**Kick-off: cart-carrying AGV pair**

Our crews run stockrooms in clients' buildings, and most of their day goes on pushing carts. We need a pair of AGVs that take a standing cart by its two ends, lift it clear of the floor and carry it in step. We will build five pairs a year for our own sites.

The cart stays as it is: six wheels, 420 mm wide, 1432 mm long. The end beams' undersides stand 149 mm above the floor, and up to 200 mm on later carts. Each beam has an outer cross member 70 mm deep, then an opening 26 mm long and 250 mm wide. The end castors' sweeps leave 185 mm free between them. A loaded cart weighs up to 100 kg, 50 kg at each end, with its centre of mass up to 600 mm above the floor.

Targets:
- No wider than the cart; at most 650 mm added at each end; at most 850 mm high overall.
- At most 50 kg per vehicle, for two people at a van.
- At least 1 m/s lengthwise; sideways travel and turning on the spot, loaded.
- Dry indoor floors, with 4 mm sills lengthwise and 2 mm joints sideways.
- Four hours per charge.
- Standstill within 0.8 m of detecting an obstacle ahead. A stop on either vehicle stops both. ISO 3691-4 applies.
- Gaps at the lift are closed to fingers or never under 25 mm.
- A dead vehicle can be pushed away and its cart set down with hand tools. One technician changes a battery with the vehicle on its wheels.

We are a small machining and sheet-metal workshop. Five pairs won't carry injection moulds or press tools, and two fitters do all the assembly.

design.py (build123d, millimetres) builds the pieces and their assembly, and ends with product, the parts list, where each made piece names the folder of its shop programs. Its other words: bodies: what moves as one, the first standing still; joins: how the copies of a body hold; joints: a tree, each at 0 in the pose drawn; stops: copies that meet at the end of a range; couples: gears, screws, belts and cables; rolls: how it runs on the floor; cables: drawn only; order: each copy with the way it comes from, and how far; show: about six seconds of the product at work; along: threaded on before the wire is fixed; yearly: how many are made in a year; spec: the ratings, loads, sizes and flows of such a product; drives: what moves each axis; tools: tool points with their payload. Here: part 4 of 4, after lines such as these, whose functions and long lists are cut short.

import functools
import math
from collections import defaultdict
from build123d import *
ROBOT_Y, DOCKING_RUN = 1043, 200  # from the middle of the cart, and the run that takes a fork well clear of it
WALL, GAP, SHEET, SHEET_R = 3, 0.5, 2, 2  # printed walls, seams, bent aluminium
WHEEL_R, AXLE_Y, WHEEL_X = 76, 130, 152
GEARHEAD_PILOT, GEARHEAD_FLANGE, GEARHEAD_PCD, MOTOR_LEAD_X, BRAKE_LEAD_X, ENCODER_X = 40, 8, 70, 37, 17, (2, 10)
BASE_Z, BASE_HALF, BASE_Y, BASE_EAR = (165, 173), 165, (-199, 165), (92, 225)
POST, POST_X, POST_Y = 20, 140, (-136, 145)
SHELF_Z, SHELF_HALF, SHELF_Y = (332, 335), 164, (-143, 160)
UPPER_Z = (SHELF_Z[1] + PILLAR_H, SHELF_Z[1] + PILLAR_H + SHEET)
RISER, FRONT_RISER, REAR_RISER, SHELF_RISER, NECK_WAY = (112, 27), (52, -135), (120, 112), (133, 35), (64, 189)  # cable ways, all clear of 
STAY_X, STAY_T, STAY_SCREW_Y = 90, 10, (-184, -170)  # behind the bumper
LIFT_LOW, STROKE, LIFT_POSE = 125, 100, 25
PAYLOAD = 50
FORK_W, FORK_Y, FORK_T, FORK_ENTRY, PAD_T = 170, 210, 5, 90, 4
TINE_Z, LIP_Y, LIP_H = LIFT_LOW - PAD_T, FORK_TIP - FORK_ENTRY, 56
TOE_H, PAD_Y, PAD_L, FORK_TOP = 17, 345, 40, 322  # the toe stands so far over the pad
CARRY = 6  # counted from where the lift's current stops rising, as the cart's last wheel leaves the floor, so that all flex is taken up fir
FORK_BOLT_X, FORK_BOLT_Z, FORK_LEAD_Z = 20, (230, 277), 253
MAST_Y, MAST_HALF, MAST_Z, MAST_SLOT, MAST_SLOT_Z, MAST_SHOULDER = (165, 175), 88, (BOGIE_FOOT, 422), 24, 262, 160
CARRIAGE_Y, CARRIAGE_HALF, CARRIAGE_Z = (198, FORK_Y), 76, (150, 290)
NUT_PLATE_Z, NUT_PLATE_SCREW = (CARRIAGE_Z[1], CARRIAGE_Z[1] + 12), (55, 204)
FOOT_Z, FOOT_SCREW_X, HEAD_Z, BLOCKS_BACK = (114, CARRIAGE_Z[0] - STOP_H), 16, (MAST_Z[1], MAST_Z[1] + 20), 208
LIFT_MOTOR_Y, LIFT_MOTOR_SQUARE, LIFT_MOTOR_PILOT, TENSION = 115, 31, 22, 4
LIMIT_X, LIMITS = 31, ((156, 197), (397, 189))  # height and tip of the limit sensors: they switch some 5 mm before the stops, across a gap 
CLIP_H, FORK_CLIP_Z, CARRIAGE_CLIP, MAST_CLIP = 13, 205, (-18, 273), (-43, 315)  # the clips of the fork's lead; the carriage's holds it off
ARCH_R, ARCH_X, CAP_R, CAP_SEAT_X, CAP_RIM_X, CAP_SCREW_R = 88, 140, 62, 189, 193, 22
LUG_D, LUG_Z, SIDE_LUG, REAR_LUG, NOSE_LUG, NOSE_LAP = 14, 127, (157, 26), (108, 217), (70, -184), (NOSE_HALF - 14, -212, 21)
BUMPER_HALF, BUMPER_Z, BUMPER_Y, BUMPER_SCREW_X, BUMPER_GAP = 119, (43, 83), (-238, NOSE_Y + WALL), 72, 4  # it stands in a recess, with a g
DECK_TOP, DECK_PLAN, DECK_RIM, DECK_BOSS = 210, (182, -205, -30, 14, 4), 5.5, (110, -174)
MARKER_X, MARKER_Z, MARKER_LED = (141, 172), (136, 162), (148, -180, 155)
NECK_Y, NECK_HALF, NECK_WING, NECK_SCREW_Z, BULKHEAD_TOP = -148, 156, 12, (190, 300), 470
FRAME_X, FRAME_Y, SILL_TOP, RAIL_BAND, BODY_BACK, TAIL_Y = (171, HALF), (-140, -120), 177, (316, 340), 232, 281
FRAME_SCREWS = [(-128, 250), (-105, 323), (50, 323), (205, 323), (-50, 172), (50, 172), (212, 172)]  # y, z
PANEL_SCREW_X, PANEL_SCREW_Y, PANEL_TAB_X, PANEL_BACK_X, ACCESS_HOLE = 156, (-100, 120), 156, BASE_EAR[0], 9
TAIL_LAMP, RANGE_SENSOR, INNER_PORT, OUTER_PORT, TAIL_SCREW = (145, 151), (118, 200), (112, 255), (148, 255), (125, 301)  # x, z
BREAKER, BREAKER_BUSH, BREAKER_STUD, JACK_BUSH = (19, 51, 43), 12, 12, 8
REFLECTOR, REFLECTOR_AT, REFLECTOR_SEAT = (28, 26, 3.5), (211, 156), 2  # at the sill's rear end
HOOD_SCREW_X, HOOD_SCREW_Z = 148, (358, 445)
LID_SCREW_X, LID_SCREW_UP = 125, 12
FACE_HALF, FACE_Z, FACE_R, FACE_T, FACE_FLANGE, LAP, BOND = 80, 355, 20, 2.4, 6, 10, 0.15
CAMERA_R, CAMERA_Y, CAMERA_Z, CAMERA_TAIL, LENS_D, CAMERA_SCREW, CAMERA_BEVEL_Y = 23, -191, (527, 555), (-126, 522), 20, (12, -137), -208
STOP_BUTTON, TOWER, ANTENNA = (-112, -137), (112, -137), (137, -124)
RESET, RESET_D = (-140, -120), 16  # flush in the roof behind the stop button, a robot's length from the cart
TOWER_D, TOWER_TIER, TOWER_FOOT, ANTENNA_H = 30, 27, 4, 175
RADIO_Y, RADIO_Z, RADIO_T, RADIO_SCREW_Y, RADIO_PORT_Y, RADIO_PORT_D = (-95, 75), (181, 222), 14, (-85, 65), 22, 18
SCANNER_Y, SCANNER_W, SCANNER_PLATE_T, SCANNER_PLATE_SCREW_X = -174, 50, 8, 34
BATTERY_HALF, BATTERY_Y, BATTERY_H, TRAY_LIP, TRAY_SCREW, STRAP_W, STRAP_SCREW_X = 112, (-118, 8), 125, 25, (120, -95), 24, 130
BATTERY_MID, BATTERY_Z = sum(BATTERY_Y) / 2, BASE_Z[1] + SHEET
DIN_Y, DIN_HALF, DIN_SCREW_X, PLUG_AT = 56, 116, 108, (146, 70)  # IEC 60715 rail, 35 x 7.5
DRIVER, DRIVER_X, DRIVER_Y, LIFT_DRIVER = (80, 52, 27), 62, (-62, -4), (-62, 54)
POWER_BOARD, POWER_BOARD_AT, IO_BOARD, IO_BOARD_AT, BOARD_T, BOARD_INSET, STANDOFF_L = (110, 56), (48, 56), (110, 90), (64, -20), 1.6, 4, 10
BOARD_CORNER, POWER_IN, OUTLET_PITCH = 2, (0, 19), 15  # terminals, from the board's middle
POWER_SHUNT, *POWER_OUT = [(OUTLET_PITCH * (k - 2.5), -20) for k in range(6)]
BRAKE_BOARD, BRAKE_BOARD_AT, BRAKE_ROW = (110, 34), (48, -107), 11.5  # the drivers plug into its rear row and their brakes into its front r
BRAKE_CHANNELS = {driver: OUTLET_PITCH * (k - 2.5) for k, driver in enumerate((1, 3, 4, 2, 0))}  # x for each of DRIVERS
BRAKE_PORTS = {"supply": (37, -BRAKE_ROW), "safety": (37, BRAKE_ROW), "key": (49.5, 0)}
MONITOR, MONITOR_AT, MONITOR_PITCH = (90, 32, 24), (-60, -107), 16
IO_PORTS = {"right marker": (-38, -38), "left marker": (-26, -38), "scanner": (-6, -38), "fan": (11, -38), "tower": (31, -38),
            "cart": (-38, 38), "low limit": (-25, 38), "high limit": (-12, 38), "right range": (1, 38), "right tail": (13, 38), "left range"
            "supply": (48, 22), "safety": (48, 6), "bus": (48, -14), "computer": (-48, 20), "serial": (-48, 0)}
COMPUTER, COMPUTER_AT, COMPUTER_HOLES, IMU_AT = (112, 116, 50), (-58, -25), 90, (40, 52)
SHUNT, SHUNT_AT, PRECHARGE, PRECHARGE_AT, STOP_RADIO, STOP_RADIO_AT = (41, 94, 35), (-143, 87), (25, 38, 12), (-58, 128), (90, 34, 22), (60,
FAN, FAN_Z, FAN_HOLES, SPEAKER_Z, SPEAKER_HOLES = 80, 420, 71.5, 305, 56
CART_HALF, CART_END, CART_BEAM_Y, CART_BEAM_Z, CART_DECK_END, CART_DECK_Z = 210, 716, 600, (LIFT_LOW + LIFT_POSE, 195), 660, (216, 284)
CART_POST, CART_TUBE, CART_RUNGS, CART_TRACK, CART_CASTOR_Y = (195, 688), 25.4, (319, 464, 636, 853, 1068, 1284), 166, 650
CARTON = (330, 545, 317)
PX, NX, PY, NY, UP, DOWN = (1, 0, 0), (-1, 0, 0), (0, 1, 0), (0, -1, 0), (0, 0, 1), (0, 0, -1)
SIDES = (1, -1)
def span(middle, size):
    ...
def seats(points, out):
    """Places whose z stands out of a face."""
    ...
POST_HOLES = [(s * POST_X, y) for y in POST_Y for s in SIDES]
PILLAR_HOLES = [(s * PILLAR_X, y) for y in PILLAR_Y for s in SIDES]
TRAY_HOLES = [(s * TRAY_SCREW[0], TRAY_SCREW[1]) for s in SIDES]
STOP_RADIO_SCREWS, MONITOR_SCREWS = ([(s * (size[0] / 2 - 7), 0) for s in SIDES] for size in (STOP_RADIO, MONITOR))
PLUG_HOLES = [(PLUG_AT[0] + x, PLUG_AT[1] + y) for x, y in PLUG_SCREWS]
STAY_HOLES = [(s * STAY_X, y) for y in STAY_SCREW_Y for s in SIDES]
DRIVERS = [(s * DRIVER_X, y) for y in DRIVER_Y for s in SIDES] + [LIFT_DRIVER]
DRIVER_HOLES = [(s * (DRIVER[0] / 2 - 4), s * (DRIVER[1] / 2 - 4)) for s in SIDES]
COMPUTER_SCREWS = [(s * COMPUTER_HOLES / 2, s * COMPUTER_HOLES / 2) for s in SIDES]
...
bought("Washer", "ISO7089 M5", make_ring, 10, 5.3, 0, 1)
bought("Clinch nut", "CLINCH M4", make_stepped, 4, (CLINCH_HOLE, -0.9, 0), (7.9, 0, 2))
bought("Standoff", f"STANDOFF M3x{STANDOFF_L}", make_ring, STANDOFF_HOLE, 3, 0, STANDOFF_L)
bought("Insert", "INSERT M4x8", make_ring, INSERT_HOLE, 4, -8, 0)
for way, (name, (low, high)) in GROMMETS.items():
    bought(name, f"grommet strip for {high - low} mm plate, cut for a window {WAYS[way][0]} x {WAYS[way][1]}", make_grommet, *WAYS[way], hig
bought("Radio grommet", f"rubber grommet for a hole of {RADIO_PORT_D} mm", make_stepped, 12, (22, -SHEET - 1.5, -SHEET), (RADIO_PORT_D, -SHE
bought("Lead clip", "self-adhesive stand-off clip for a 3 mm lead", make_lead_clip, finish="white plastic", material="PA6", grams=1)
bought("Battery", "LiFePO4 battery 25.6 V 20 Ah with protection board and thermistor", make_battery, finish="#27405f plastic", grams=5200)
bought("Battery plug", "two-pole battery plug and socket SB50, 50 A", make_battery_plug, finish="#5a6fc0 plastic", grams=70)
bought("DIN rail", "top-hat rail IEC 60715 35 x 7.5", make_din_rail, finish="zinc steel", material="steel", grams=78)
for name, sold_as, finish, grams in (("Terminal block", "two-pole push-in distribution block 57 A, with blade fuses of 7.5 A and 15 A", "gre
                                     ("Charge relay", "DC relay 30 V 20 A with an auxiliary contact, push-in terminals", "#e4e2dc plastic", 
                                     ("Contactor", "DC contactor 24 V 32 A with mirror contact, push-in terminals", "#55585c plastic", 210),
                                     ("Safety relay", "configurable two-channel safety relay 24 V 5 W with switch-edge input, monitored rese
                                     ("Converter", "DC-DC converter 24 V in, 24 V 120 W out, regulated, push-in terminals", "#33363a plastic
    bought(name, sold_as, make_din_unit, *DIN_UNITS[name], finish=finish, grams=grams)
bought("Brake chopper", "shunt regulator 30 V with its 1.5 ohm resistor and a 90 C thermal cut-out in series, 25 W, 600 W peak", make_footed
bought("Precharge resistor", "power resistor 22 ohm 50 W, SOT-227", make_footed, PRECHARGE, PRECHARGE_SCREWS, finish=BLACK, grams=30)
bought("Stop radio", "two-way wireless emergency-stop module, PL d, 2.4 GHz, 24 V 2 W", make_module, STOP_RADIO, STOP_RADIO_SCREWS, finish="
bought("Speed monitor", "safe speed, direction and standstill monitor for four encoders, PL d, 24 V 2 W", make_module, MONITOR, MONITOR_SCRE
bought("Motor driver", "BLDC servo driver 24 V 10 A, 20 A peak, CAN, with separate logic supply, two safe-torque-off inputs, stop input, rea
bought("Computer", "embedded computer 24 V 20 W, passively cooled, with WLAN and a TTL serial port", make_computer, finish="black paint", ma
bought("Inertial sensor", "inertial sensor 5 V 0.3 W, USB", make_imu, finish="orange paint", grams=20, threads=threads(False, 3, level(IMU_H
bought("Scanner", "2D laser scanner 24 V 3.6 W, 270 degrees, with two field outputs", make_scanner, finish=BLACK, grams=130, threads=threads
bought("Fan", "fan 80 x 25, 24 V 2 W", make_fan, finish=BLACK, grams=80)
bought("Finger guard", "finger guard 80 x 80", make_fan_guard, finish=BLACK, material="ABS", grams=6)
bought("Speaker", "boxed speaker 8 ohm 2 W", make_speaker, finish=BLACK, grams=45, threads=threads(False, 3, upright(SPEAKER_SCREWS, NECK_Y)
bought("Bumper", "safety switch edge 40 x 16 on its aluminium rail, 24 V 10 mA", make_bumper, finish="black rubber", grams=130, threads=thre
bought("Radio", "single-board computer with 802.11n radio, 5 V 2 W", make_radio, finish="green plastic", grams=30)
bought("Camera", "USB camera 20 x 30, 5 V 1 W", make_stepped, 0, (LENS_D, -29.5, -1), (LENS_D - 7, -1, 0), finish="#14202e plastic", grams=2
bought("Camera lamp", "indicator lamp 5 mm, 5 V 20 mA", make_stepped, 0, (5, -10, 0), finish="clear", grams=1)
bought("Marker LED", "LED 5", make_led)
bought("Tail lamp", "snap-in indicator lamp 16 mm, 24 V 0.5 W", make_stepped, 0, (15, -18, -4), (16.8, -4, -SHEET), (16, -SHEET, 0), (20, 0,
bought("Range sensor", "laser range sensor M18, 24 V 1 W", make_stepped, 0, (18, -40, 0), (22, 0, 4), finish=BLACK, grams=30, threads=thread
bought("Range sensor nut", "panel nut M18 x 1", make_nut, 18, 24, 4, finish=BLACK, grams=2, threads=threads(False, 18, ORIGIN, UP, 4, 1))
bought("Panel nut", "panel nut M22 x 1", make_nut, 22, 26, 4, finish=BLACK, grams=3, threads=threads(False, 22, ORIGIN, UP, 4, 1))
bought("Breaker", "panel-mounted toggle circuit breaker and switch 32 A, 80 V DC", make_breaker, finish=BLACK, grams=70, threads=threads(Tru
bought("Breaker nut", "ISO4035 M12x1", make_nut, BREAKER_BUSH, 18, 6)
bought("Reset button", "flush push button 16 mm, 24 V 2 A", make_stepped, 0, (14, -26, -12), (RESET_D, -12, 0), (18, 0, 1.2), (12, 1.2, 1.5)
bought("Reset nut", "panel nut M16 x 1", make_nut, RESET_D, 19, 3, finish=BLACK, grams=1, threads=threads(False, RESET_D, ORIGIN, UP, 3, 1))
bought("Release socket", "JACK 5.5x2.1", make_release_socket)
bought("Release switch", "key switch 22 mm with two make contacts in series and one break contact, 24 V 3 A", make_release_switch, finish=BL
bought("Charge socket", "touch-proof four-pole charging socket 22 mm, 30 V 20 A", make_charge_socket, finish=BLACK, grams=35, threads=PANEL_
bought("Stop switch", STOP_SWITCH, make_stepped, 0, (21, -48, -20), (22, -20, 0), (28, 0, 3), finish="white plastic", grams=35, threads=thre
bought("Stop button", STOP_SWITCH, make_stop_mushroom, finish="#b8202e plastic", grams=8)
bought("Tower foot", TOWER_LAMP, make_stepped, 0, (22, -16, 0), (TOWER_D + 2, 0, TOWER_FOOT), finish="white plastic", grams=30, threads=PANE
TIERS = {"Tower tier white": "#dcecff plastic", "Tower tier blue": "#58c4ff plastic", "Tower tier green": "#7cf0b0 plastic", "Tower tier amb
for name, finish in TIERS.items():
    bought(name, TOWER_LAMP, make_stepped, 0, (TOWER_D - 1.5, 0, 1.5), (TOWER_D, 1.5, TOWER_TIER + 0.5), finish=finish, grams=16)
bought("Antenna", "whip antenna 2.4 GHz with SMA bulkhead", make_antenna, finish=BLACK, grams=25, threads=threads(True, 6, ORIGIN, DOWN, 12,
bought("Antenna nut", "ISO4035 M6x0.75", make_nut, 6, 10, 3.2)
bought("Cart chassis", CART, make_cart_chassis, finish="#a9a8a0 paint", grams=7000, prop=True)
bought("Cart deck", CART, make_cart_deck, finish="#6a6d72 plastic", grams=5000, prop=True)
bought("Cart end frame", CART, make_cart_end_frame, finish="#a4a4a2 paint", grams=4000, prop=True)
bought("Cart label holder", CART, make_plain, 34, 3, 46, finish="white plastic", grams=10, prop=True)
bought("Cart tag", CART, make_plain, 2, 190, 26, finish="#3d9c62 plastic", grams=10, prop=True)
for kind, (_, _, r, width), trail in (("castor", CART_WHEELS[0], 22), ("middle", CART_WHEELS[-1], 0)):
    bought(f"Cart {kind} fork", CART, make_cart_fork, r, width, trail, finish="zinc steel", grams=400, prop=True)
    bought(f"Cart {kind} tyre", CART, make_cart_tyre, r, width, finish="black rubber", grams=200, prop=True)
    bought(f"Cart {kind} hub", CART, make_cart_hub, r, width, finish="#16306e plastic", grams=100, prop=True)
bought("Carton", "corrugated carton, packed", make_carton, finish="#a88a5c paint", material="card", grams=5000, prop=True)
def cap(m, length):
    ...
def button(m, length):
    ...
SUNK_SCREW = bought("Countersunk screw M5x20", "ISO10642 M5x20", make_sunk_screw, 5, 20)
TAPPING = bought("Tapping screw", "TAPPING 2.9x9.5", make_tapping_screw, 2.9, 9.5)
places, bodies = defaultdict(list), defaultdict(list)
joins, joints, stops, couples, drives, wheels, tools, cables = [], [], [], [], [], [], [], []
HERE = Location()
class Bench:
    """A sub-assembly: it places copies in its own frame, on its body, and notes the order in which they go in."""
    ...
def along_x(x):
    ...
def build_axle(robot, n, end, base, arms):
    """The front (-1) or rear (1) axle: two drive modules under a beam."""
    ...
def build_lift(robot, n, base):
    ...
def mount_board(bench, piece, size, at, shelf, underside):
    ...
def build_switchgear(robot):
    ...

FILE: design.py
def build_electrics(robot):
    z = BASE_Z[1]
    robot.put("Battery tray", HERE, UP)
    robot.fasten(button(4, 8), level(TRAY_HOLES, BATTERY_Z), UP)
    robot.put("Battery plug", Pos(*PLUG_AT, z), UP)
    robot.fasten(cap(3, 22), level(PLUG_HOLES, z + PLUG[2]), UP)

    scanner = robot.aside("scanner", Pos(0, SCANNER_Y, z))
    scanner.put("Scanner plate")
    scanner.put("Scanner", Pos(0, 0, SCANNER_PLATE_T), UP)
    scanner.fasten(cap(3, 8), level(SCANNER_HOLES, 4), DOWN)
    robot.take(scanner, UP)
    robot.fasten(cap(4, 16), level(pair(SCANNER_PLATE_SCREW_X, SCANNER_Y), z + SCANNER_PLATE_T), UP)

    rear = NECK_Y + SHEET
    for height in NECK_SCREW_Z:
        robot.step([robot.place("Slot nut", Pos(s * POST_X, rear, height) * Rot(90, 0, 0)) for s in SIDES], UP, 160)
    wall = robot.aside("bulkhead")
    wall.line(wall.put("Bulkhead"), [NECK_WAY], lambda points: upright(points, rear), PY)
    wall.put("Fan", HERE, NY)
    wall.put("Finger guard", HERE, NY)
    wall.fasten(cap(4, 35), upright(FAN_SCREWS, FAN_FRONT - 2), NY)
    wall.fasten("Fan nut", upright(FAN_SCREWS, rear), PY)
    wall.put("Speaker", HERE, NY)
    wall.fasten(button(3, 6), upright(SPEAKER_SCREWS, rear), PY)
    robot.take(wall, UP, 320)
    points = [p for height in NECK_SCREW_Z for p in pair(POST_X, height)]
    robot.fasten("Washer", upright(points, NECK_Y), NY)
    robot.fasten(button(5, 8), upright(points, NECK_Y - 1), NY)

    lower = robot.aside("driver shelf")
    shelf = lower.put("Driver shelf")
    lower.line(shelf, [SHELF_RISER, REAR_RISER], lambda points: level(points, SHELF_Z[1]), UP)
    lower.press("Clinch nut", level([p for y in PANEL_SCREW_Y for p in pair(PANEL_SCREW_X, y)], SHELF_Z[0]), DOWN, shelf)
    mount_board(lower, "Power board", POWER_BOARD, POWER_BOARD_AT, shelf, SHELF_Z[0])
    mount_board(lower, "Brake board", BRAKE_BOARD, BRAKE_BOARD_AT, shelf, SHELF_Z[0])
    lower.put("Speed monitor", Pos(*MONITOR_AT, SHELF_Z[1]), UP)
    lower.fasten(button(3, 8), level(MONITOR_SCREWS, SHELF_Z[0], MONITOR_AT), DOWN)
    lower.step([lower.place("Motor driver", Pos(*at, SHELF_Z[1])) for at in DRIVERS], UP)
    lower.fasten(button(3, 6), [p for at in DRIVERS for p in level(DRIVER_HOLES, SHELF_Z[1] + 3, at)], UP)
    lower.fasten("Shelf pillar", level(PILLAR_HOLES, SHELF_Z[1]), UP)
    lower.fasten(button(4, 10), level(PILLAR_HOLES, SHELF_Z[0]), DOWN)
    robot.take(lower, UP, 160)
    robot.fasten(button(5, 16), level(POST_HOLES, SHELF_Z[1]), UP)

    # The battery is charged in place. For a change, lid, tail tray and left side come off; its plug lies in that opening and is pulled, and it slides out by its strap. No other lead crosses its way.
    pack = robot.aside("battery")
    pack.put("Battery")
    pads = pack.fasten("Strap pad", level(pair(STRAP_PAD_X, BATTERY_MID), BATTERY_Z + BATTERY_H), UP)  # glued side up: they stay on the strap
    strap = pack.put("Battery strap", HERE, UP, 160)
    joins.extend([pad, strap, "glue"] for pad in pads)
    robot.take(pack, path=[robot.move((0, 0, 4)), robot.move((320, 0, 0))])
    robot.fasten(cap(4, 10), level(pair(STRAP_SCREW_X, BATTERY_MID), BATTERY_Z), UP, travel=185)

    upper = robot.aside("computer shelf")
    shelf = upper.put("Computer shelf")
    mount_board(upper, "IO board", IO_BOARD, IO_BOARD_AT, shelf, UPPER_Z[0])
    upper.put("Computer", Pos(*COMPUTER_AT, UPPER_Z[1]), UP)
    upper.put("Inertial sensor", Pos(*IMU_AT, UPPER_Z[1]), UP)
    upper.put("Stop radio", Pos(*STOP_RADIO_AT, UPPER_Z[1]), UP)
    upper.fasten(button(3, 6), [p for screws, at in ((COMPUTER_SCREWS, COMPUTER_AT), (IMU_HOLES, IMU_AT), (STOP_RADIO_SCREWS, STOP_RADIO_AT)) for p in level(screws, UPPER_Z[0], at)], DOWN)
    robot.take(upper, UP)
    robot.fasten(button(4, 10), level(PILLAR_HOLES, UPPER_Z[1]), UP)


def build_covers(robot):
    robot.step([robot.place("Bumper stay", Pos(s * STAY_X, 0, 0)) for s in SIDES], DOWN)
    robot.fasten(cap(5, 20), level(STAY_HOLES, BASE_Z[1]), UP)
    nose = robot.aside("nose")
    nose.put("Nose")
    nose.put("Bumper", HERE, NY)
    nose.fasten(button(4, 10), upright(pair(BUMPER_SCREW_X, sum(BUMPER_Z) / 2), BUMPER_Y[1] + WALL), PY)
    robot.take(nose, NY, 80)
    robot.fasten(cap(4, 45), level(pair(*NOSE_LUG), LUG_Z), DOWN)

    deck = robot.aside("deck")
    cover = deck.put("Deck cover")
    deck.press("Insert", level(pair(*DECK_BOSS), BASE_Z[1]), DOWN, cover)  # this and the hood's inserts are melted in
    for s, name in zip(SIDES, ("left", "right")):
        joins.append([deck.put("Slot floor", Pos(0, 0, DECK_TOP - 4 - SHEET / 2) * Rot(0, 90 - 90 * s, 0), PY, 70), cover, "glue"])
        lens = deck.put(f"Marker lens {name}", HERE, NY)
        x, y, z = MARKER_LED
        joins.extend([[lens, cover, "glue"], [deck.put("Marker LED", seats([(s * x, y + 1, z)], NY)[0], PY, 15), lens, "glue"]])
    robot.take(deck, NY)
    robot.fasten(cap(4, 16), level(pair(*DECK_BOSS), BASE_Z[0]), DOWN)

    for end, name in ((-1, "Front"), (1, "Rear")):
        for s, hand in zip(SIDES, ("left", "right")):
            skirt_bench = robot.aside(f"{name.lower()} {hand} skirt")
            skirt_bench.put(f"{name} skirt {hand}")
            skirt_bench.put("Wheel cap", Pos(0, end * AXLE_Y, WHEEL_R) * Rot(0, 0, 90 - 90 * s), (s, 0, 0))
            skirt_bench.fasten(TAPPING, [(s * (CAP_SEAT_X - WALL), end * AXLE_Y + u, WHEEL_R + v) for u, v in CAP_HOLES], (-s, 0, 0))
            robot.take(skirt_bench, (s, 0, 0))
            robot.fasten(cap(4, 45), [(s * SIDE_LUG[0], end * SIDE_LUG[1], LUG_Z)] + [(s * REAR_LUG[0], REAR_LUG[1], LUG_Z)] * (end > 0), DOWN)
            if end < 0:
                robot.fasten(TAPPING, [(s * NOSE_LAP[0], NOSE_LAP[1], NOSE_LAP[2] - 4)], DOWN)

    for s, name in zip(SIDES, ("left", "right")):
        out, inward = (s, 0, 0), (-s, 0, 0)
        side = robot.aside(f"{name} side")
        panel = side.put(f"Side panel {name}")
        side.press("Clinch nut", [(s * TAIL_SCREW[0], BODY_BACK - SHEET, TAIL_SCREW[1])], NY, panel)
        side.press("Clinch nut", [(s * PANEL_TAB_X, 0, BASE_Z[0] - SHEET)], DOWN, panel)
        frame = side.put(f"Side frame {name}", HERE, out)
        joins.append([side.put("Rear marker", Pos(0, *REFLECTOR_AT) * Rot(0, 0, 90 - 90 * s) * along_x(FRAME_X[1] - REFLECTOR_SEAT), out, 10), frame, "glue"])
        side.fasten(TAPPING, [(s * (FRAME_X[0] - SHEET), y, z) for y, z in FRAME_SCREWS], inward, travel=12)
        joins.append([side.fasten("Tail lamp", [(s * TAIL_LAMP[0], BODY_BACK, TAIL_LAMP[1])], PY)[0], panel, "snap"])
        side.through_panel("Range sensor", (s * RANGE_SENSOR[0], BODY_BACK, RANGE_SENSOR[1]), PY, SHEET, "Range sensor nut")
        inner, outer = ((s * x, BODY_BACK, z) for x, z in (INNER_PORT, OUTER_PORT))
        side.through_panel("Release switch" if s > 0 else "Charge socket", outer, PY, SHEET)
        if s < 0:
            side.put("Breaker", Pos(*inner) * Rot(-90, 0, 0), NY)
            side.fasten("Breaker nut", [inner], PY)
        else:
            side.through_panel("Release socket", inner, PY, SHEET, "Sensor nut")
            joins.append([side.fasten("Radio grommet", [(FRAME_X[0], RADIO_PORT_Y, sum(RADIO_Z) / 2)], out, travel=15)[0], panel, "snap"])
            radio = side.aside("radio")
            joins.append([radio.put("Radio case"), radio.put("Radio", HERE, NX), "glue"])  # foam tape
            side.take(radio, out)
            side.fasten(TAPPING, [(FRAME_X[0] - SHEET, y, sum(RADIO_Z) / 2) for y in RADIO_SCREW_Y], inward)
        robot.take(side, out)
        robot.fasten(button(4, 8), [(s * PANEL_SCREW_X, y, SHELF_Z[1] + SHEET) for y in PANEL_SCREW_Y], UP)
        robot.fasten(cap(4, 16), [(s * PANEL_TAB_X, 0, BASE_Z[1])], UP, travel=185)

    lid_screws = [LID_BACK.from_local_coords((s * LID_SCREW_X, LID_SCREW_UP, 0)) for s in SIDES]
    tail = robot.aside("tail")
    tail.press("Clinch nut", [p - LID_BACK.z_dir * (WALL + SHEET) for p in lid_screws], -LID_BACK.z_dir, tail.put("Tail tray"))
    robot.take(tail, PY)
    robot.fasten(button(4, 8), upright(pair(*TAIL_SCREW), BODY_BACK + SHEET), PY)

    hood = robot.aside("hood")
    shell = hood.put("Hood")
    joins.append([hood.put("Front panel", HERE, PY, 130), shell, "glue"])
    joins.append([hood.put("Slot ceiling", HERE, PY, 120), shell, "glue"])
    for s, name in zip(SIDES, ("left", "right")):
        bracket = hood.put(f"Hood bracket {name}", HERE, (-s, 0, 0))
        joins.append([bracket, shell, "glue"])
        hood.press("Insert", [(s * HOOD_SCREW_X, NECK_Y, z) for z in HOOD_SCREW_Z], PY, bracket)
    camera = hood.aside("camera")
    housing = camera.put("Camera housing")
    front = CAMERA_Y - CAMERA_R
    joins.extend([camera.fasten(name, [at], NY)[0], housing, "glue"] for name, at in (("Camera", (0, front + 0.5, CAMERA_Z[1] - 4)), ("Camera lamp", (0, front, CAMERA_Z[0]))))
    hood.take(camera, UP)
    hood.fasten(TAPPING, level(pair(*CAMERA_SCREW), CAMERA_TAIL[1] - WALL), DOWN)
    hood.fasten("Stop collar", [on_roof(STOP_BUTTON)], ROOF.z_dir)
    hood.through_panel("Stop switch", on_roof(STOP_BUTTON, STOP_COLLAR_H), ROOF.z_dir, WALL + STOP_COLLAR_H, more=[("Stop button", HERE)])
    hood.through_panel("Tower foot", on_roof(TOWER), ROOF.z_dir, WALL, more=[(name, Pos(0, 0, TOWER_FOOT + k * (TOWER_TIER + 0.5))) for k, name in enumerate(TIERS)])
    hood.through_panel("Reset button", on_roof(RESET), ROOF.z_dir, WALL, "Reset nut")
    hood.through_panel("Antenna", on_roof(ANTENNA), ROOF.z_dir, WALL, "Antenna nut")
    robot.take(hood, NY, 200)
    robot.fasten(button(4, 10), upright(HOOD_HOLES, NECK_Y + SHEET), PY, travel=160)
    robot.put("Lid", path=[robot.move((0, LAP + 2, 0)), robot.move((0, 0, 240))])  # it lifts off with a cart docked
    robot.fasten(button(4, 10), lid_screws, LID_BACK.z_dir)

def build_robot(n):
    robot = Bench(f"robot {n}", Rot(0, 0, 180 * (n - 1)) * Pos(0, -ROBOT_Y, 0), f"chassis {n}")
    base = robot.put("Base plate")
    robot.line(base, [RISER, FRONT_RISER], lambda points: level(points, BASE_Z[1]), UP)
    robot.fasten("Post", level(POST_HOLES, BASE_Z[1]), UP)
    robot.fasten(SUNK_SCREW, level(POST_HOLES, BASE_Z[0]), DOWN)
    build_switchgear(robot)
    arms = build_lift(robot, n, base)
    for end in SIDES:
        build_axle(robot, n, end, base, arms)
    build_electrics(robot)
    build_covers(robot)
    lay_cables(robot, n)
    return robot


def lifts(height):
    """Both forks at one height; once the cart stands on its own wheels, they sink away below it."""
    return {"lift 1": height, "lift 2": height, "cart": max(0, -CART_CLEAR - height)}


def build_pair():
    floor = Bench("pair", HERE, "cart")
    first, second = build_robot(1), build_robot(2)
    floor.take(first)
    floor.take(second, PY, 300)
    deck = floor.place("Cart deck")
    cart = [floor.place("Cart chassis"), deck, *[floor.place("Cart end frame", Pos(0, s * CART_POST[1], 0)) for s in SIDES]]
    cart += [floor.place("Cart label holder", Pos(158, -CART_DECK_END - 1.5, 208)), floor.place("Cart tag", Pos(CART_HALF + 1, 495, 250))]
    for x, y, r, _ in CART_WHEELS:
        kind, trail = ("castor", 22) if y else ("middle", 0)
        cart += [floor.place(f"Cart {kind} fork", Pos(x, y, 0)), *[floor.place(f"Cart {kind} {part}", Pos(x, y + trail, r + CART_CLEAR)) for part in ("tyre", "hub")]]
    floor.step(cart, UP, 800)  # in use the robots back in under the standing cart
    joints.append({"name": "cart", "type": "slide", "on": "fork 1", "moves": floor.body, "at": first.point((0, PAD_Y, CART_BEAM_Z[0])), "axis": list(UP),
                   "range": [0, LIFT_POSE - CART_CLEAR], "lifts_off": True, "after": {"lift 1": -LIFT_POSE, "lift 2": -LIFT_POSE}})
    joints.append({"name": "docking", "type": "slide", "on": first.body, "moves": second.body, "at": second.point((0, PAD_Y, LIFT_LOW)), "axis": list(PY),
                   "range": [CART_END + LIP_Y - ROBOT_Y, DOCKING_RUN], "comes_out": True, "after": lifts(-LIFT_POSE)})
    for s in SIDES:
        under = deck
        for layer in range(2):
            carton = floor.put("Carton", Pos(0, s * (CARTON[1] / 2 + 3), CART_DECK_Z[1] + layer * CARTON[2]), UP, 400)
            joins.append([carton, under, "rests"])
            under = carton
    return floor.steps



BEND = 4  # a cable's bends, in diameters
RED, BLUE, GREY, YELLOW = "red rubber", "#27408b plastic", "grey rubber", "yellow plastic"


def run(d, corners):
    """Points and directions along straight runs between corners, with an arc at each."""
    corners, r = [Vector(*corner) for corner in corners], BEND * d
    ways = [(b - a).normalized() for a, b in zip(corners, corners[1:])]
    points = [(corners[0], ways[0])]
    for corner, before, after in zip(corners[1:], ways, ways[1:]):
        half = math.radians(before.get_angle(after)) / 2
        back = r * math.tan(half)
        points += [(corner - before * back, before), (corner + (after - before).normalized() * (r / math.cos(half) - r), (before + after).normalized()), (corner + after * back, after)]
    points.append((corners[-1], ways[-1]))
    inner = [point for point, following in zip(points[1:], points[2:]) if min((point[0] - other[0]).length for other in (following, points[0])) > 1.01]
    return [points[0], *inner, points[-1]]


def arch_over(start, end, z):
    """Up from one terminal, across at z, and down to the other."""
    return [start, (*start[:2], z), (*end[:2], z), end]


def lay_cables(robot, n):
    def lead(d, *corners, finish="black rubber", moving=(), on=robot.body):
        through = [(body, point) for body, points in moving for point in points] + [(on, point) for point in run(d, corners)]
        cables.append({"d": d, "finish": finish, "through": [[body, robot.point(p), robot.way(w)] for body, (p, w) in through]})

    def port(name, z, riser):
        """From a riser across to a socket of the IO board."""
        return arch_over((*riser, z), (IO_BOARD_AT[0] + IO_PORTS[name][0], IO_BOARD_AT[1] + IO_PORTS[name][1], UPPER_Z[0] + STANDOFF_L + BOARD_T), z)[1:]

    def power_board(at):
        return (POWER_BOARD_AT[0] + at[0], POWER_BOARD_AT[1] + at[1], SHELF_Z[0] + STANDOFF_L + BOARD_T)

    def brake_board(at):
        return (BRAKE_BOARD_AT[0] + at[0], BRAKE_BOARD_AT[1] + at[1], SHELF_Z[0] + STANDOFF_L + BOARD_T)

    def monitor(socket):
        return (MONITOR_AT[0] + MONITOR_PITCH * socket, MONITOR_AT[1], SHELF_Z[1] + MONITOR[2])

    def driver(k, x, y):
        return (DRIVERS[k][0] + x, DRIVERS[k][1] + y, SHELF_Z[1] + DRIVER[2])

    def din(unit, column, row):
        """A terminal of the switchgear; rows count from the front."""
        name, x = DIN_ROW[unit]
        return (x + din_columns(DIN_UNITS[name][0])[column], DIN_Y + DIN_ROWS[row], BASE_Z[1] + DIN_SHOULDER - DIN_ENTRY)

    def down_to(end, z):
        return [(*end[:2], z), end]

    def up_from(start, z):
        return [start, (*start[:2], z)]

    def computer(x, z, end):
        """Into a socket of the computer's front (-1) or rear (1) face."""
        face = COMPUTER_AT[1] + end * COMPUTER[1] / 2
        return [(x, face + end * 24, z), (x, face, z)]

    # battery, plug, breaker, distribution block, two contactors in series, power board, brake chopper
    plug_z, (near, far) = BASE_Z[1] + PLUG[2] / 2, span(PLUG_AT[1], PLUG[1])
    plug_plus, plug_minus = span(PLUG_AT[0], 16)
    lead(5, (BATTERY_HALF, 0, 228), (plug_plus, 0, 228), (plug_plus, near - 20, plug_z), (plug_plus, near, plug_z), finish=RED)
    lead(5, (BATTERY_HALF, -4, 250), (126, -4, 250), *down_to((plug_minus, near - 20, plug_z), 250), (plug_minus, near, plug_z))
    x, y, (low, high) = -INNER_PORT[0], BODY_BACK - SHEET - BREAKER[2], span(INNER_PORT[1], 2 * BREAKER_STUD)
    lead(5, (plug_plus, far, plug_z), *up_from((plug_plus, far + 20, plug_z), low), (97, 104, low), (-92, 104, low), (-92, 132, low), (x, 166, low), (x, y, low), finish=RED)
    lead(5, (plug_minus, far, plug_z), *up_from((plug_minus, far + 20, plug_z), 271), (85, 103, 271), (-50, 103, 271), *down_to(din("block", 0, 3), 271))
    lead(5, (x, y, high), (x, 165, high), *down_to(din("block", 1, 3), high), finish=RED)
    lead(5, *arch_over(din("block", 1, 0), din("first", 1, 0), 250), finish=RED)
    lead(5, *arch_over(din("first", 0, 2), din("second", 1, 0), 266), finish=RED)
    plus, minus = (power_board((POWER_IN[0] + s * 3.6, POWER_IN[1])) for s in (-1, 1))
    lead(5, *up_from(din("second", 2, 3), 243), *arch_over((plus[0], 118, 282), plus, 385), finish=RED)
    lead(5, *up_from(din("block", 2, 2), 300), (minus[0], 70, 300), *arch_over((minus[0], 118, 300), minus, 385))
    for s, start, z in ((-1, din("first", 1, 3), 236), (1, din("second", 0, 3), 238)):
        lead(2.5, *arch_over(start, (PRECHARGE_AT[0] + 6.5 * s, PRECHARGE_AT[1], BASE_Z[1] + PRECHARGE[2]), z), finish=RED)
    lead(5, *arch_over(power_board(POWER_SHUNT), (-128, 103, BASE_Z[1] + SHUNT[2]), 390), finish=RED)

    # control supply and charging
    lead(4, *arch_over(din("block", 0, 1), din("converter", 2, 2), 292), finish=GREY)
    lead(3, *arch_over(din("converter", 1, 3), din("relay", 3, 3), 240), finish=GREY)
    lead(4, *up_from(din("converter", 5, 2), 296), (129, 50, 296), *port("supply", 455, (129, 50)), finish=GREY)
    lead(3, *up_from(din("converter", 4, 2), 250), *arch_over((134, 32, 250), brake_board(BRAKE_PORTS["supply"]), 385), finish=GREY)
    (x, z), back = OUTER_PORT, BODY_BACK - 42
    lead(5, (-x, back, z), *up_from((-x, 168, z), 296), (-108, 166, 296), *down_to(din("charge", 0, 3), 296), finish=GREY)
    lead(4, *arch_over(din("charge", 0, 1), din("block", 1, 2), 246), finish=GREY)
    lead(2.5, *arch_over(din("charge", 1, 1), din("relay", 0, 1), 240), finish=BLUE)

    # the release key: to the safety relay, to the brake board, and from the socket for an outside supply
    duct, y = BATTERY_Z + BATTERY_H + 17, FRONT_RISER[1]
    lead(3, (x, back, z - 6), (x, 176, z - 6), *up_from((121, 161, z - 6), 279), (88, 89, 279), *down_to(din("relay", 4, 2), 279), finish=BLUE)
    lead(3, (x, back, z + 7), (x, 174, z + 7), (120, 158, z + 7), *arch_over((131, 113, z + 7), brake_board(BRAKE_PORTS["key"]), 394), finish=BLUE)
    lead(3, (INNER_PORT[0], BODY_BACK - 13, z), (INNER_PORT[0], 176, z), (x - 6, 176, z), (x - 6, back, z), finish=BLUE)

    # the safety relay's other inputs: stop button, reset, speed monitor, the other robot, bumper and scanner
    lead(4, on_roof(STOP_BUTTON, STOP_COLLAR_H - 48), (*STOP_BUTTON, 485), (-67, y, 485), (-67, y, duct), *down_to(din("relay", 0, 0), duct), finish=YELLOW)
    lead(3, on_roof(RESET, -26), (*RESET, 495), (-42, y + 3, 495), (-42, y + 3, duct + 6), *down_to(din("relay", 1, 0), duct + 6), finish=BLUE)
    lead(3, *arch_over(monitor(0), (-49, y + 4, duct - 3), 374), *down_to(din("relay", 2, 1), duct - 3), finish=YELLOW)
    z = UPPER_Z[1] + STOP_RADIO[2] / 2
    lead(4, (45, STOP_RADIO_AT[1] - STOP_RADIO[1] / 2, z), (45, y + 3, z), (45, y + 3, duct + 7), *down_to(din("relay", 2, 0), duct + 7), finish=YELLOW)
    end = STOP_RADIO_AT[0] + STOP_RADIO[0] / 2
    lead(3, *arch_over(tuple(on_roof(ANTENNA, -12)), (end + 18, STOP_RADIO_AT[1], z), 490), (end, STOP_RADIO_AT[1], z))
    z = sum(BUMPER_Z) / 2
    lead(3, (50, BUMPER_Y[1], z), (50, -190, z), (50, -190, 147), *arch_over((50, y, 147), din("relay", 3, 0), duct), finish=YELLOW)
    z = NECK_WAY[1]
    lead(3, (SCANNER_W / 2, SCANNER_Y - 9, z), (68, SCANNER_Y - 9, z), *arch_over((68, y + 3, z), din("relay", 4, 0), duct - 6), finish=YELLOW)

    # its outputs: contactors, the report to the IO board, the brake rail, and the chain through the drivers for stop, torque-off and ready
    for column, end, z in ((0, din("second", 1, 2), 236), (1, din("first", 2, 2), 246)):
        lead(2.5, *arch_over(din("relay", column, 2), end, z), finish=BLUE)
    lead(3, *up_from(din("relay", 1, 1), 317), (137, 43, 317), *port("safety", 440, (137, 43)), finish=BLUE)
    lead(3, *up_from(din("relay", 4, 1), 285), *arch_over((135, 51, 285), brake_board(BRAKE_PORTS["safety"]), 389), finish=YELLOW)
    lead(3, *arch_over(din("relay", 2, 3), driver(4, 16, -12), 375), finish=YELLOW)
    for start, end in (((4, -14, -12), (3, -4, 12)), ((3, 8, 12), (1, 8, 12)), ((1, 17, -12), (0, -17, -12)), ((0, -17, 12), (2, -17, 12))):
        lead(3, *arch_over(driver(*start), driver(*end), 375), finish=YELLOW)

    # each driver's logic supply and brake output, and each wheel's encoder signal on to the speed monitor
    for k, (x, z) in enumerate(((-8, 374), (8, 374), (-8, 375), (17, 387), (-8, 390))):
        lead(3, *arch_over(brake_board((BRAKE_CHANNELS[k], BRAKE_ROW)), driver(k, x, -12), z), finish=BLUE)
    for start, socket, z in (((1, -17, -12), -2, 374), ((3, -8, -12), -1, 374), ((2, -8, 12), 1, 379), ((0, 0, -12), 2, 380)):
        lead(3, *arch_over(driver(*start), monitor(socket), z), finish=GREY)

    # the five brakes, each by a lead of its own
    z, (u, v) = HEAD_Z[1] + LIFT_BRAKE_Z, RISER
    lead(3, (20, LIFT_MOTOR_Y, z), *arch_over((32, LIFT_MOTOR_Y, z), brake_board((BRAKE_CHANNELS[4], -BRAKE_ROW)), 390), finish=BLUE)
    for k, (through, height) in enumerate((((138, 22), 380), ((-138, 21), 369), ((127, 57), 397), ((-124, 41), 386))):
        s, end, carrier = (-1) ** k, *((-1, f"rocker {n}"), (1, f"bogie {n}"))[k // 2]
        x, y, z = s * BRAKE_LEAD_X, v + 7 * end, WHEEL_R + 15
        lead(3, (x + s * 45, y, z), *up_from((s * (u - 5), y, z), 225), *arch_over((*through, 295), brake_board((BRAKE_CHANNELS[k], -BRAKE_ROW)), height), finish=BLUE,
             moving=[(carrier, run(3, [(x, end * (AXLE_Y - 20), z), (x, y + end * 45, z)]))])

    # drivers: supply, bus, motor and encoder
    top, side = SHELF_Z[1] + DRIVER[2], SHELF_Z[1] + DRIVER_SOCKET_Z
    for k, terminal, z in zip((4, 3, 1, 2, 0), POWER_OUT, (393, 385, 382, 382, 382)):
        lead(5, *arch_over(power_board(terminal), (DRIVERS[k][0] + 14 * (k == 0), DRIVERS[k][1] - 12, top), z), finish=RED)
    inner, (fore, aft) = DRIVER_X - DRIVER_SOCKET_X, DRIVER_Y
    lead(3, (DRIVER_X + 14, fore + 12, top), (DRIVER_X + 14, fore + 12, 376), (138, -34, 376), *port("bus", 444, (138, -34)), finish=GREY)
    lead(3, (inner, fore, side), (-inner, fore, side), finish=GREY)
    lead(3, *arch_over((-DRIVER_X - 14, fore + 12, top), (-DRIVER_X - 14, aft + 12, top), 376), finish=GREY)
    lead(3, (-inner, aft - 8, side), (inner, aft - 8, side), finish=GREY)
    lead(3, (inner, aft + 8, side), (-11, aft + 8, side), (-11, LIFT_DRIVER[1], side), (-inner, LIFT_DRIVER[1], side), finish=GREY)
    for end, at, carrier, lanes in zip((-1, 1), DRIVER_Y, (f"rocker {n}", f"bogie {n}"), (((139, 16), (134, 25)), ((129, 37), (124, 36)))):
        for s in SIDES:
            for (d, x, y, du, dv, socket), (lane, through) in zip(((6, MOTOR_LEAD_X, AXLE_Y - 36, 4, 7, at - 7), (4, sum(ENCODER_X) / 2, AXLE_Y - 24, -2, 2, at + 7)), lanes):
                x, z, u, v, outer = s * x, WHEEL_R, s * (RISER[0] + du), RISER[1] + end * dv, s * (DRIVER_X + DRIVER_SOCKET_X)
                lead(d, (x + s * 45, v, z), *up_from((u, v, z), 225), *up_from((s * lane, through, 295), side), (s * lane, socket, side), (outer, socket, side),
                     moving=[(carrier, run(d, [(x, end * y, z), (x, v + end * 45, z)]))])  # the first bend hangs free, so that the axle can move
    z, (x, y) = HEAD_Z[1] + LIFT_MOTOR_LEAD_Z, LIFT_DRIVER
    lead(6, (-27, LIFT_MOTOR_Y, z), *arch_over((x + 10, LIFT_MOTOR_Y, z), (x + 10, y + 12, top), 396))
    z = HEAD_Z[1] + LIFT_ENCODER_Z
    lead(4, (-14.2, LIFT_MOTOR_Y - 7.5, z), *arch_over((-36, 96, z), (x - 12, y + 12, top), 380))

    # lift sensors; between carriage and mast the fork's lead hangs in a loop that rolls by half the stroke; the loop is listed with the fork
    (low, low_tip), (high, high_tip) = LIMITS
    lead(3, (LIMIT_X, low_tip - 45, low), (LIMIT_X, 136, low), (LIMIT_X, 136, 200), (48, 138, 240), *port("low limit", 456, (48, 138)), finish=GREY)
    lead(3, (LIMIT_X, high_tip - 45, high), (LIMIT_X, 128, high), (57, 128, high), *port("high limit", 456, (57, 128)), finish=GREY)
    sensor, window_z, slot_z = (z + LIFT_POSE for z in (CART_SENSOR_Z, FORK_LEAD_Z, NUT_PLATE_Z[0] - 2))
    behind, ahead, (x, z) = FORK_Y + FORK_T + CLIP_H, MAST_Y[0] - CLIP_H, MAST_CLIP
    u, v = CARRIAGE_CLIP[0], CARRIAGE_Y[0] - CLIP_H
    on_fork = run(3, [(0, LIP_Y - GAP - 45, sensor), (0, behind, sensor), (0, behind, window_z), (u, v, window_z), (u, v, slot_z), (u, ahead, slot_z), (u, ahead, 215), (x, ahead, 215), (x, ahead, 232)])
    lead(3, (x, ahead, z - 4), (x, ahead, 410), (-34, 84, 410), (26, 84, 410), *port("cart", 456, (26, 84)), finish=GREY, moving=[(f"fork {n}", on_fork)])

    # lamps and range sensors
    for s, hand in zip(SIDES, ("left", "right")):
        x, z = s * RANGE_SENSOR[0], RANGE_SENSOR[1]
        lead(3, (x, BODY_BACK - 40, z), (x, 175, z), (s * 107, 150, z), (s * 107, 121, z), *port(f"{hand} range", 466 - 8 * s, (s * 107, 121)), finish=GREY)
        x, z = s * TAIL_LAMP[0], TAIL_LAMP[1]
        lead(3, (x, BODY_BACK - 18, z), (x, 204, z), (s * 133, 183, z), (s * 133, 183, 222), (s * 115, 165, 222), (s * 115, 121, 222), *port(f"{hand} tail", 473 - 8 * s, (s * 115, 121)))
        x, y, z = MARKER_LED
        riser = (s * 38, FRONT_RISER[1])
        way = [(s * (x - 0.25), y + 3, z), (s * 131, y + 3, z), (s * 110, -156, z), (s * 38, -156, z), (*riser, z)]
        lead(2, *way, *(port("left marker", 446, riser) if s > 0 else [(*riser, 472), *port("right marker", 472, (26, riser[1]))]))
    lead(4, on_roof(TOWER, -16), *port("tower", 500, TOWER), finish=GREY)
    lead(2.5, (FAN / 2, NECK_Y - 12, 440), (75, NECK_Y - 12, 440), *port("fan", 440, (75, -100))[1:])

    # the computer's leads
    z, y = NECK_WAY[1], FRONT_RISER[1]
    lead(4, (SCANNER_W / 2, SCANNER_Y, z), (58, SCANNER_Y, z), (58, y, z), *port("scanner", 450, (58, y)), finish=GREY)
    lead(4, (-SCANNER_W / 2, SCANNER_Y, z), (-58, SCANNER_Y, z), (-58, y, z), (-58, y, 424), computer(-58, 424, -1)[1], finish=BLUE)
    lead(2.5, (-SPEAKER_HOLES / 2 - 5, NECK_Y - 9, SPEAKER_Z), (-84, NECK_Y - 9, SPEAKER_Z), (-84, NECK_Y - 9, 430), computer(-84, 430, -1)[1])
    back, z = CAMERA_Y - CAMERA_R + 30, CAMERA_Z[1] - 4
    socket = computer(-50, 440, -1)
    lead(4, (0, back, z), *arch_over((0, -153, z), socket[0], 500), socket[1])
    lead(2, (0, back - 20, CAMERA_Z[0]), (0, back + 12, CAMERA_Z[0]), (0, back + 12, z - 5), (0, back, z - 5))
    z, socket = sum(RADIO_Z) / 2, computer(-14, 436, 1)
    lead(4, (FRAME_X[0] + 3, RADIO_PORT_Y, z), *up_from((157, RADIO_PORT_Y, z), 235), *arch_over((133, 55, 286), socket[0], 494), socket[1], finish=BLUE)
    z = UPPER_Z[1] + 7
    lead(3, (IMU_AT[0] - 21, IMU_AT[1], z), (-28, IMU_AT[1], z), computer(-28, z, 1)[1])
    for name, x, height in (("computer", -42, 474), ("serial", -60, 482)):
        socket = computer(x, 436, 1)
        lead(4, socket[1], socket[0], *port(name, height, socket[0][:2]), finish=GREY)


order = build_pair()

def copies_of(piece):
    solid = shapes[piece]()
    return [place * solid for place in places[piece]]


if __name__ == "__main__":
    assembly = Compound(children=[
        *copies_of("Drive housing"),  # Drive housing
        *copies_of("Axle beam"),  # Axle beam
        *copies_of("Pivot hanger"),  # Pivot hanger
        *copies_of("Base plate"),  # Base plate
        *copies_of("Lift mast"),  # Lift mast
        *copies_of("Mast gusset"),  # Mast gusset
        *copies_of("Screw head block"),  # Screw head block
        *copies_of("Screw foot block"),  # Screw foot block
        *copies_of("Lift motor plate"),  # Lift motor plate
        *copies_of("Carriage"),  # Carriage
        *copies_of("Nut plate"),  # Nut plate
        *copies_of("Shelf pillar"),  # Shelf pillar
        *copies_of("Scanner plate"),  # Scanner plate
        *copies_of("Axle"),  # Axle
        *copies_of("Bearing spacer"),  # Bearing spacer
        *copies_of("Wheel ring"),  # Wheel ring
        *copies_of("End washer"),  # End washer
        *copies_of("Pivot pin"),  # Pivot pin
        *copies_of("Fork"),  # Fork
        *copies_of("Fork rib"),  # Fork rib
        *copies_of("Fork lip"),  # Fork lip
        *copies_of("Driver shelf"),  # Driver shelf
        *copies_of("Computer shelf"),  # Computer shelf
        *copies_of("Battery tray"),  # Battery tray
        *copies_of("Battery strap"),  # Battery strap
        *copies_of("Front skirt left"),  # Front skirt left
        *copies_of("Front skirt right"),  # Front skirt right
        *copies_of("Rear skirt left"),  # Rear skirt left
        *copies_of("Rear skirt right"),  # Rear skirt right
        *copies_of("Nose"),  # Nose
        *copies_of("Hood"),  # Hood
        *copies_of("Lid"),  # Lid
        *copies_of("Deck cover"),  # Deck cover
        *copies_of("Side frame left"),  # Side frame left
        *copies_of("Side frame right"),  # Side frame right
        *copies_of("Post"),  # Post
        *copies_of("Bulkhead"),  # Bulkhead
        *copies_of("Tail tray"),  # Tail tray
        *copies_of("Side panel left"),  # Side panel left
        *copies_of("Side panel right"),  # Side panel right
        *copies_of("Front panel"),  # Front panel
        *copies_of("Wheel cap"),  # Wheel cap
        *copies_of("Slot floor"),  # Slot floor
        *copies_of("Slot ceiling"),  # Slot ceiling
        *copies_of("Hood bracket left"),  # Hood bracket left
        *copies_of("Hood bracket right"),  # Hood bracket right
        *copies_of("Belt guard"),  # Belt guard
        *copies_of("Camera housing"),  # Camera housing
        *copies_of("Radio case"),  # Radio case
        *copies_of("Marker lens left"),  # Marker lens left
        *copies_of("Marker lens right"),  # Marker lens right
        *copies_of("Stop collar"),  # Stop collar
        *copies_of("Fork pad"),  # Fork pad
        *copies_of("Strap pad"),  # Strap pad
        *copies_of("Power board"),  # Power board
        *copies_of("IO board"),  # IO board
        *copies_of("Bumper stay"),  # Bumper stay
        *copies_of("Bogie arm"),  # Bogie arm
        *copies_of("Bogie cheek"),  # Bogie cheek
        *copies_of("Castor plate"),  # Castor plate
        *copies_of("Bogie pin"),  # Bogie pin
        *copies_of("Outer spacer"),  # Outer spacer
        *copies_of("Lift shield"),  # Lift shield
        *copies_of("Rear marker"),  # Rear marker
        *copies_of("Brake board"),  # Brake board
        *copies_of("Fork cover"),  # Fork cover
        *copies_of("Wheel gearmotor"),  # Wheel gearmotor
        *copies_of("Wheel brake"),  # Wheel brake
        *copies_of("Wheel encoder"),  # Wheel encoder
        *copies_of("Wheel motor shaft"),  # Wheel motor shaft
        *copies_of("Coupling"),  # Coupling
        *copies_of("Coupling hub"),  # Coupling hub
        *copies_of("Wheel hub left-hand"),  # Wheel hub left-hand
        *copies_of("Wheel hub right-hand"),  # Wheel hub right-hand
        *copies_of("Wheel roller"),  # Wheel roller
        *copies_of("Axle bearing inner"),  # Axle bearing inner
        *copies_of("Axle bearing outer"),  # Axle bearing outer
        *copies_of("Circlip"),  # Circlip
        *copies_of("Lock washer"),  # Lock washer
        *copies_of("Key"),  # Key
        *copies_of("Coupling key"),  # Coupling key
        *copies_of("Dowel"),  # Dowel
        *copies_of("Pivot bush"),  # Pivot bush
        *copies_of("Pivot clip"),  # Pivot clip
        *copies_of("Rocker buffer"),  # Rocker buffer
        *copies_of("Buffer washer"),  # Buffer washer
        *copies_of("Lift stop"),  # Lift stop
        *copies_of("Rail"),  # Rail
        *copies_of("Rail block"),  # Rail block
        *copies_of("Ball screw"),  # Ball screw
        *copies_of("Ball nut"),  # Ball nut
        *copies_of("Thrust bearing inner"),  # Thrust bearing inner
        *copies_of("Thrust bearing outer"),  # Thrust bearing outer
        *copies_of("Foot bearing inner"),  # Foot bearing inner
        *copies_of("Foot bearing outer"),  # Foot bearing outer
        *copies_of("Screw locknut"),  # Screw locknut
        *copies_of("Lift gearmotor"),  # Lift gearmotor
        *copies_of("Lift motor shaft"),  # Lift motor shaft
        *copies_of("Motor pulley"),  # Motor pulley
        *copies_of("Screw pulley"),  # Screw pulley
        *copies_of("Lift belt"),  # Lift belt
        *copies_of("Castor stem"),  # Castor stem
        *copies_of("Castor fork"),  # Castor fork
        *copies_of("Castor wheel"),  # Castor wheel
        *copies_of("Fan nut"),  # Fan nut
        *copies_of("Proximity sensor"),  # Proximity sensor
        *copies_of("Cart sensor"),  # Cart sensor
        *copies_of("Sensor nut"),  # Sensor nut
        *copies_of("Slot nut"),  # Slot nut
        *copies_of("Washer"),  # Washer
        *copies_of("Clinch nut"),  # Clinch nut
        *copies_of("Standoff"),  # Standoff
        *copies_of("Insert"),  # Insert
        *copies_of("Base side grommet"),  # Base side grommet
        *copies_of("Base front grommet"),  # Base front grommet
        *copies_of("Shelf side grommet"),  # Shelf side grommet
        *copies_of("Shelf rear grommet"),  # Shelf rear grommet
        *copies_of("Bulkhead grommet"),  # Bulkhead grommet
        *copies_of("Radio grommet"),  # Radio grommet
        *copies_of("Lead clip"),  # Lead clip
        *copies_of("Battery"),  # Battery
        *copies_of("Battery plug"),  # Battery plug
        *copies_of("DIN rail"),  # DIN rail
        *copies_of("Terminal block"),  # Terminal block
        *copies_of("Charge relay"),  # Charge relay
        *copies_of("Contactor"),  # Contactor
        *copies_of("Safety relay"),  # Safety relay
        *copies_of("Converter"),  # Converter
        *copies_of("Brake chopper"),  # Brake chopper
        *copies_of("Precharge resistor"),  # Precharge resistor
        *copies_of("Stop radio"),  # Stop radio
        *copies_of("Speed monitor"),  # Speed monitor
        *copies_of("Motor driver"),  # Motor driver
        *copies_of("Computer"),  # Computer
        *copies_of("Inertial sensor"),  # Inertial sensor
        *copies_of("Scanner"),  # Scanner
        *copies_of("Fan"),  # Fan
        *copies_of("Finger guard"),  # Finger guard
        *copies_of("Speaker"),  # Speaker
        *copies_of("Bumper"),  # Bumper
        *copies_of("Radio"),  # Radio
        *copies_of("Camera"),  # Camera
        *copies_of("Camera lamp"),  # Camera lamp
        *copies_of("Marker LED"),  # Marker LED
        *copies_of("Tail lamp"),  # Tail lamp
        *copies_of("Range sensor"),  # Range sensor
        *copies_of("Range sensor nut"),  # Range sensor nut
        *copies_of("Panel nut"),  # Panel nut
        *copies_of("Breaker"),  # Breaker
        *copies_of("Breaker nut"),  # Breaker nut
        *copies_of("Reset button"),  # Reset button
        *copies_of("Reset nut"),  # Reset nut
        *copies_of("Release socket"),  # Release socket
        *copies_of("Release switch"),  # Release switch
        *copies_of("Charge socket"),  # Charge socket
        *copies_of("Stop switch"),  # Stop switch
        *copies_of("Stop button"),  # Stop button
        *copies_of("Tower foot"),  # Tower foot
        *copies_of("Tower tier white"),  # Tower tier white
        *copies_of("Tower tier blue"),  # Tower tier blue
        *copies_of("Tower tier green"),  # Tower tier green
        *copies_of("Tower tier amber"),  # Tower tier amber
        *copies_of("Tower tier top"),  # Tower tier top
        *copies_of("Antenna"),  # Antenna
        *copies_of("Antenna nut"),  # Antenna nut
        *copies_of("Cart chassis"),  # Cart chassis
        *copies_of("Cart deck"),  # Cart deck
        *copies_of("Cart end frame"),  # Cart end frame
        *copies_of("Cart label holder"),  # Cart label holder
        *copies_of("Cart tag"),  # Cart tag
        *copies_of("Cart castor fork"),  # Cart castor fork
        *copies_of("Cart castor tyre"),  # Cart castor tyre
        *copies_of("Cart castor hub"),  # Cart castor hub
        *copies_of("Cart middle fork"),  # Cart middle fork
        *copies_of("Cart middle tyre"),  # Cart middle tyre
        *copies_of("Cart middle hub"),  # Cart middle hub
        *copies_of("Carton"),  # Carton
        *copies_of("Countersunk screw M5x20"),  # Countersunk screw M5x20
        *copies_of("Tapping screw"),  # Tapping screw
        *copies_of("Button screw M4x8"),  # Button screw M4x8
        *copies_of("Cap screw M5x20"),  # Cap screw M5x20
        *copies_of("Cap screw M4x16"),  # Cap screw M4x16
        *copies_of("Button screw M5x16"),  # Button screw M5x16
        *copies_of("Button screw M4x10"),  # Button screw M4x10
        *copies_of("Cap screw M4x12"),  # Cap screw M4x12
        *copies_of("Cap screw M4x20"),  # Cap screw M4x20
        *copies_of("Cap screw M6x25"),  # Cap screw M6x25
        *copies_of("Cap screw M5x30"),  # Cap screw M5x30
        *copies_of("Cap screw M5x35"),  # Cap screw M5x35
        *copies_of("Set screw M4x5"),  # Set screw M4x5
        *copies_of("Button screw M3x8"),  # Button screw M3x8
        *copies_of("Button screw M6x25"),  # Button screw M6x25
        *copies_of("Cap screw M5x25"),  # Cap screw M5x25
        *copies_of("Button screw M5x20"),  # Button screw M5x20
        *copies_of("Button screw M8x16"),  # Button screw M8x16
        *copies_of("Cap screw M6x30"),  # Cap screw M6x30
        *copies_of("Button screw M6x16"),  # Button screw M6x16
        *copies_of("Cap screw M3x22"),  # Cap screw M3x22
        *copies_of("Cap screw M3x8"),  # Cap screw M3x8
        *copies_of("Cap screw M4x35"),  # Cap screw M4x35
        *copies_of("Button screw M3x6"),  # Button screw M3x6
        *copies_of("Button screw M5x8"),  # Button screw M5x8
        *copies_of("Cap screw M4x10"),  # Cap screw M4x10
        *copies_of("Cap screw M4x45"),  # Cap screw M4x45
    ])

product = {
    "name": "Cart-carrying AGV pair",
    "yearly": 5,
    "pieces": pieces,
    "bodies": {"chassis 1": bodies["chassis 1"], **bodies},
    "joins": joins,
    "joints": joints,
    "stops": stops,
    "couples": couples,
    "drives": drives,
    "tools": tools,
    "rolls": {"along": [0, -1, 0], "wheels": wheels},  # on their mecanum wheels the robots also move sideways and turn on the spot
    # Rails, in each robot:
    #   battery  25.6 V, 20 Ah, 32 A (60 A for 10 s); 6 mm2 leads through the SB50 plug and the breaker on the rear panel, which is the main switch, to the distribution block
    #   charging 29.2 V, 10 A from the rear socket through the charge relay and the block's 15 A fuse; the socket is dead until the charger's pilot pins close that relay,
    #            whose auxiliary contact then holds the safety relay open
    #   drives   the battery through two contactors in series to the power board, 24 A; one 15 A fuse and a 2 x 1.5 mm2 lead to each driver. The second contactor closes 0.5 s
    #            after the first, when the 22 ohm resistor across it has charged the bus (1.2 A at most). Above 30 V the chopper takes the braking, 65 J from full speed, at up to 600 W,
    #            through a 7.5 A fuse of its own and its thermal cut-out
    #   control  24 V, 5 A from the converter, behind the block's 7.5 A fuse; it feeds the safety relay with its stop radio and speed monitor, the IO board (3 A fuse) and the brake board (3 A fuse).
    #            From there a four-core lead feeds each driver's logic (0.1 A), so that odometry, lift height and CAN bus live on when the contactors open
    #   brakes   24 V, 1.5 A from the brake board through two of the safety relay's contacts in series, on through each driver's brake output, and by a lead of its own to each brake.
    #            A driver lifts its brake only once it has torque, and drops it before it gives the torque up, or at once when it trips or loses either supply
    #   logic    5 V, 0.5 A from the IO board's regulator; camera, inertial sensor and radio take 5 V from the computer's USB
    # Four wheel motors (5 A, 10 A peak) and the lift motor (3.3 A, 5 A peak): one driver each, by a 6 mm lead with phases and Hall sensors; each encoder by its own 4 mm screened lead
    #   to the same driver, and from the wheels' drivers on to the speed monitor. The drivers hang on the IO board's CAN bus, which has a TVS array at its socket.
    #   The lift's driver pulls downward with 100 N at most, and pushes the pad up with 590 N at most, 1.2 times its rating: if the cart hasn't come up by then, both forks sink and the cart is refused.
    # Stop button, bumper, the scanner's field, stop radio, speed monitor and the drivers' ready contacts: yellow leads to the safety relay. The two robots' stop radios (roof antenna)
    #   pass each relay's state on to the other within 30 ms; no computer lies in that path. For those 30 ms, toe and lip pass one robot's pull or push through the cart to the other.
    #   Every stop begins at the drivers' stop inputs, with a ramp of 1.5 m/s2: 0.8 s and 0.47 m from full speed, inside a field of 0.8 m, and 280 N of the 410 N that the wheels grip.
    #   field    a protective stop: the contactors stay closed, the monitor watches ramp and standstill, and the pair goes on by itself 2 s after the field is clear
    #   latched  stop button, bumper, a lost stop link, or a ready contact (a driver has tripped, lost its drive supply under torque, or heard nothing on the bus for 50 ms): at standstill,
    #            or after 1 s, the relay opens the torque-off inputs, the brake rail and both contactors; if the monitor trips, it does so at once. It reports to the IO board
    #   reset    the roof button, pressed and let go, clears the drivers' faults and closes the relay. If that robot's bumper or field is still tripped, they are muted for the next 5 s, in which
    #            the monitor lets the pair move only away from the obstacle, at 0.1 m/s; the stop buttons and the other robot's bumper and field stay live
    # The release key opens the safety relay and lifts the four wheel brakes only, from the control rail or, in a dead robot, from any 24 V 1.5 A supply at the socket beside it.
    #   The lift's brake (0.2 N m) stays on: with the lid off, six turns of a spanner on the ball screw, at 2.5 N m, wind the fork down against it until the toe is free of the cart.
    #   The ramps stay under the 2 m/s2 at which it would rock on the pads, and each toe, in the gap between the castors' plates, stops it from sliding off sideways.
    # Two limit sensors, the fork's cart sensor and two range sensors: 3 mm leads to inputs of the IO board.
    # Tower, markers, tail lamps and fan: low-side outputs of the IO board. Scanner: 24 V from the IO board, Ethernet to the computer.
    # Computer: 24 V and a serial lead from the IO board; camera, inertial sensor, radio and speaker plug into it.
    # Plugs on the IO and brake boards, by JST series and pins: VH 2 supplies and computer, VH 3 brake rail; XH 2 brakes, scanner, fan and tail lamps, XH 3 sensors, XH 4 drivers,
    #   XH 5 release key, XH 6 tower; PH 2 markers, PH 3 serial lead, PH 4 the safety relay's report, PH 5 CAN bus.
    "cables": cables,
    "order": order,
    "show": [
        {"light": True, "seconds": 0.2},
        {"move": lifts(CARRY - CART_CLEAR), "seconds": 0.3},
        {"move": {"roll": 900}, "seconds": 1.6},
        {"move": lifts(-CART_CLEAR), "seconds": 0.3},
        {"move": lifts(-LIFT_POSE), "seconds": 1.2},
        {"move": {"docking": DOCKING_RUN}, "seconds": 0.7},
        {"move": {"docking": 0}, "seconds": 0.7},
        {"move": lifts(-CART_CLEAR), "seconds": 1.2},
        {"move": lifts(CARRY - CART_CLEAR), "seconds": 0.3},
    ],
    "spec": {"grams": 2 * 41000, "volts": 24, "loads": [{"on": tool["on"], "newtons": round(9.81 * PAYLOAD), "way": list(DOWN), "at": tool["at"]} for tool in tools[:1]]},
}
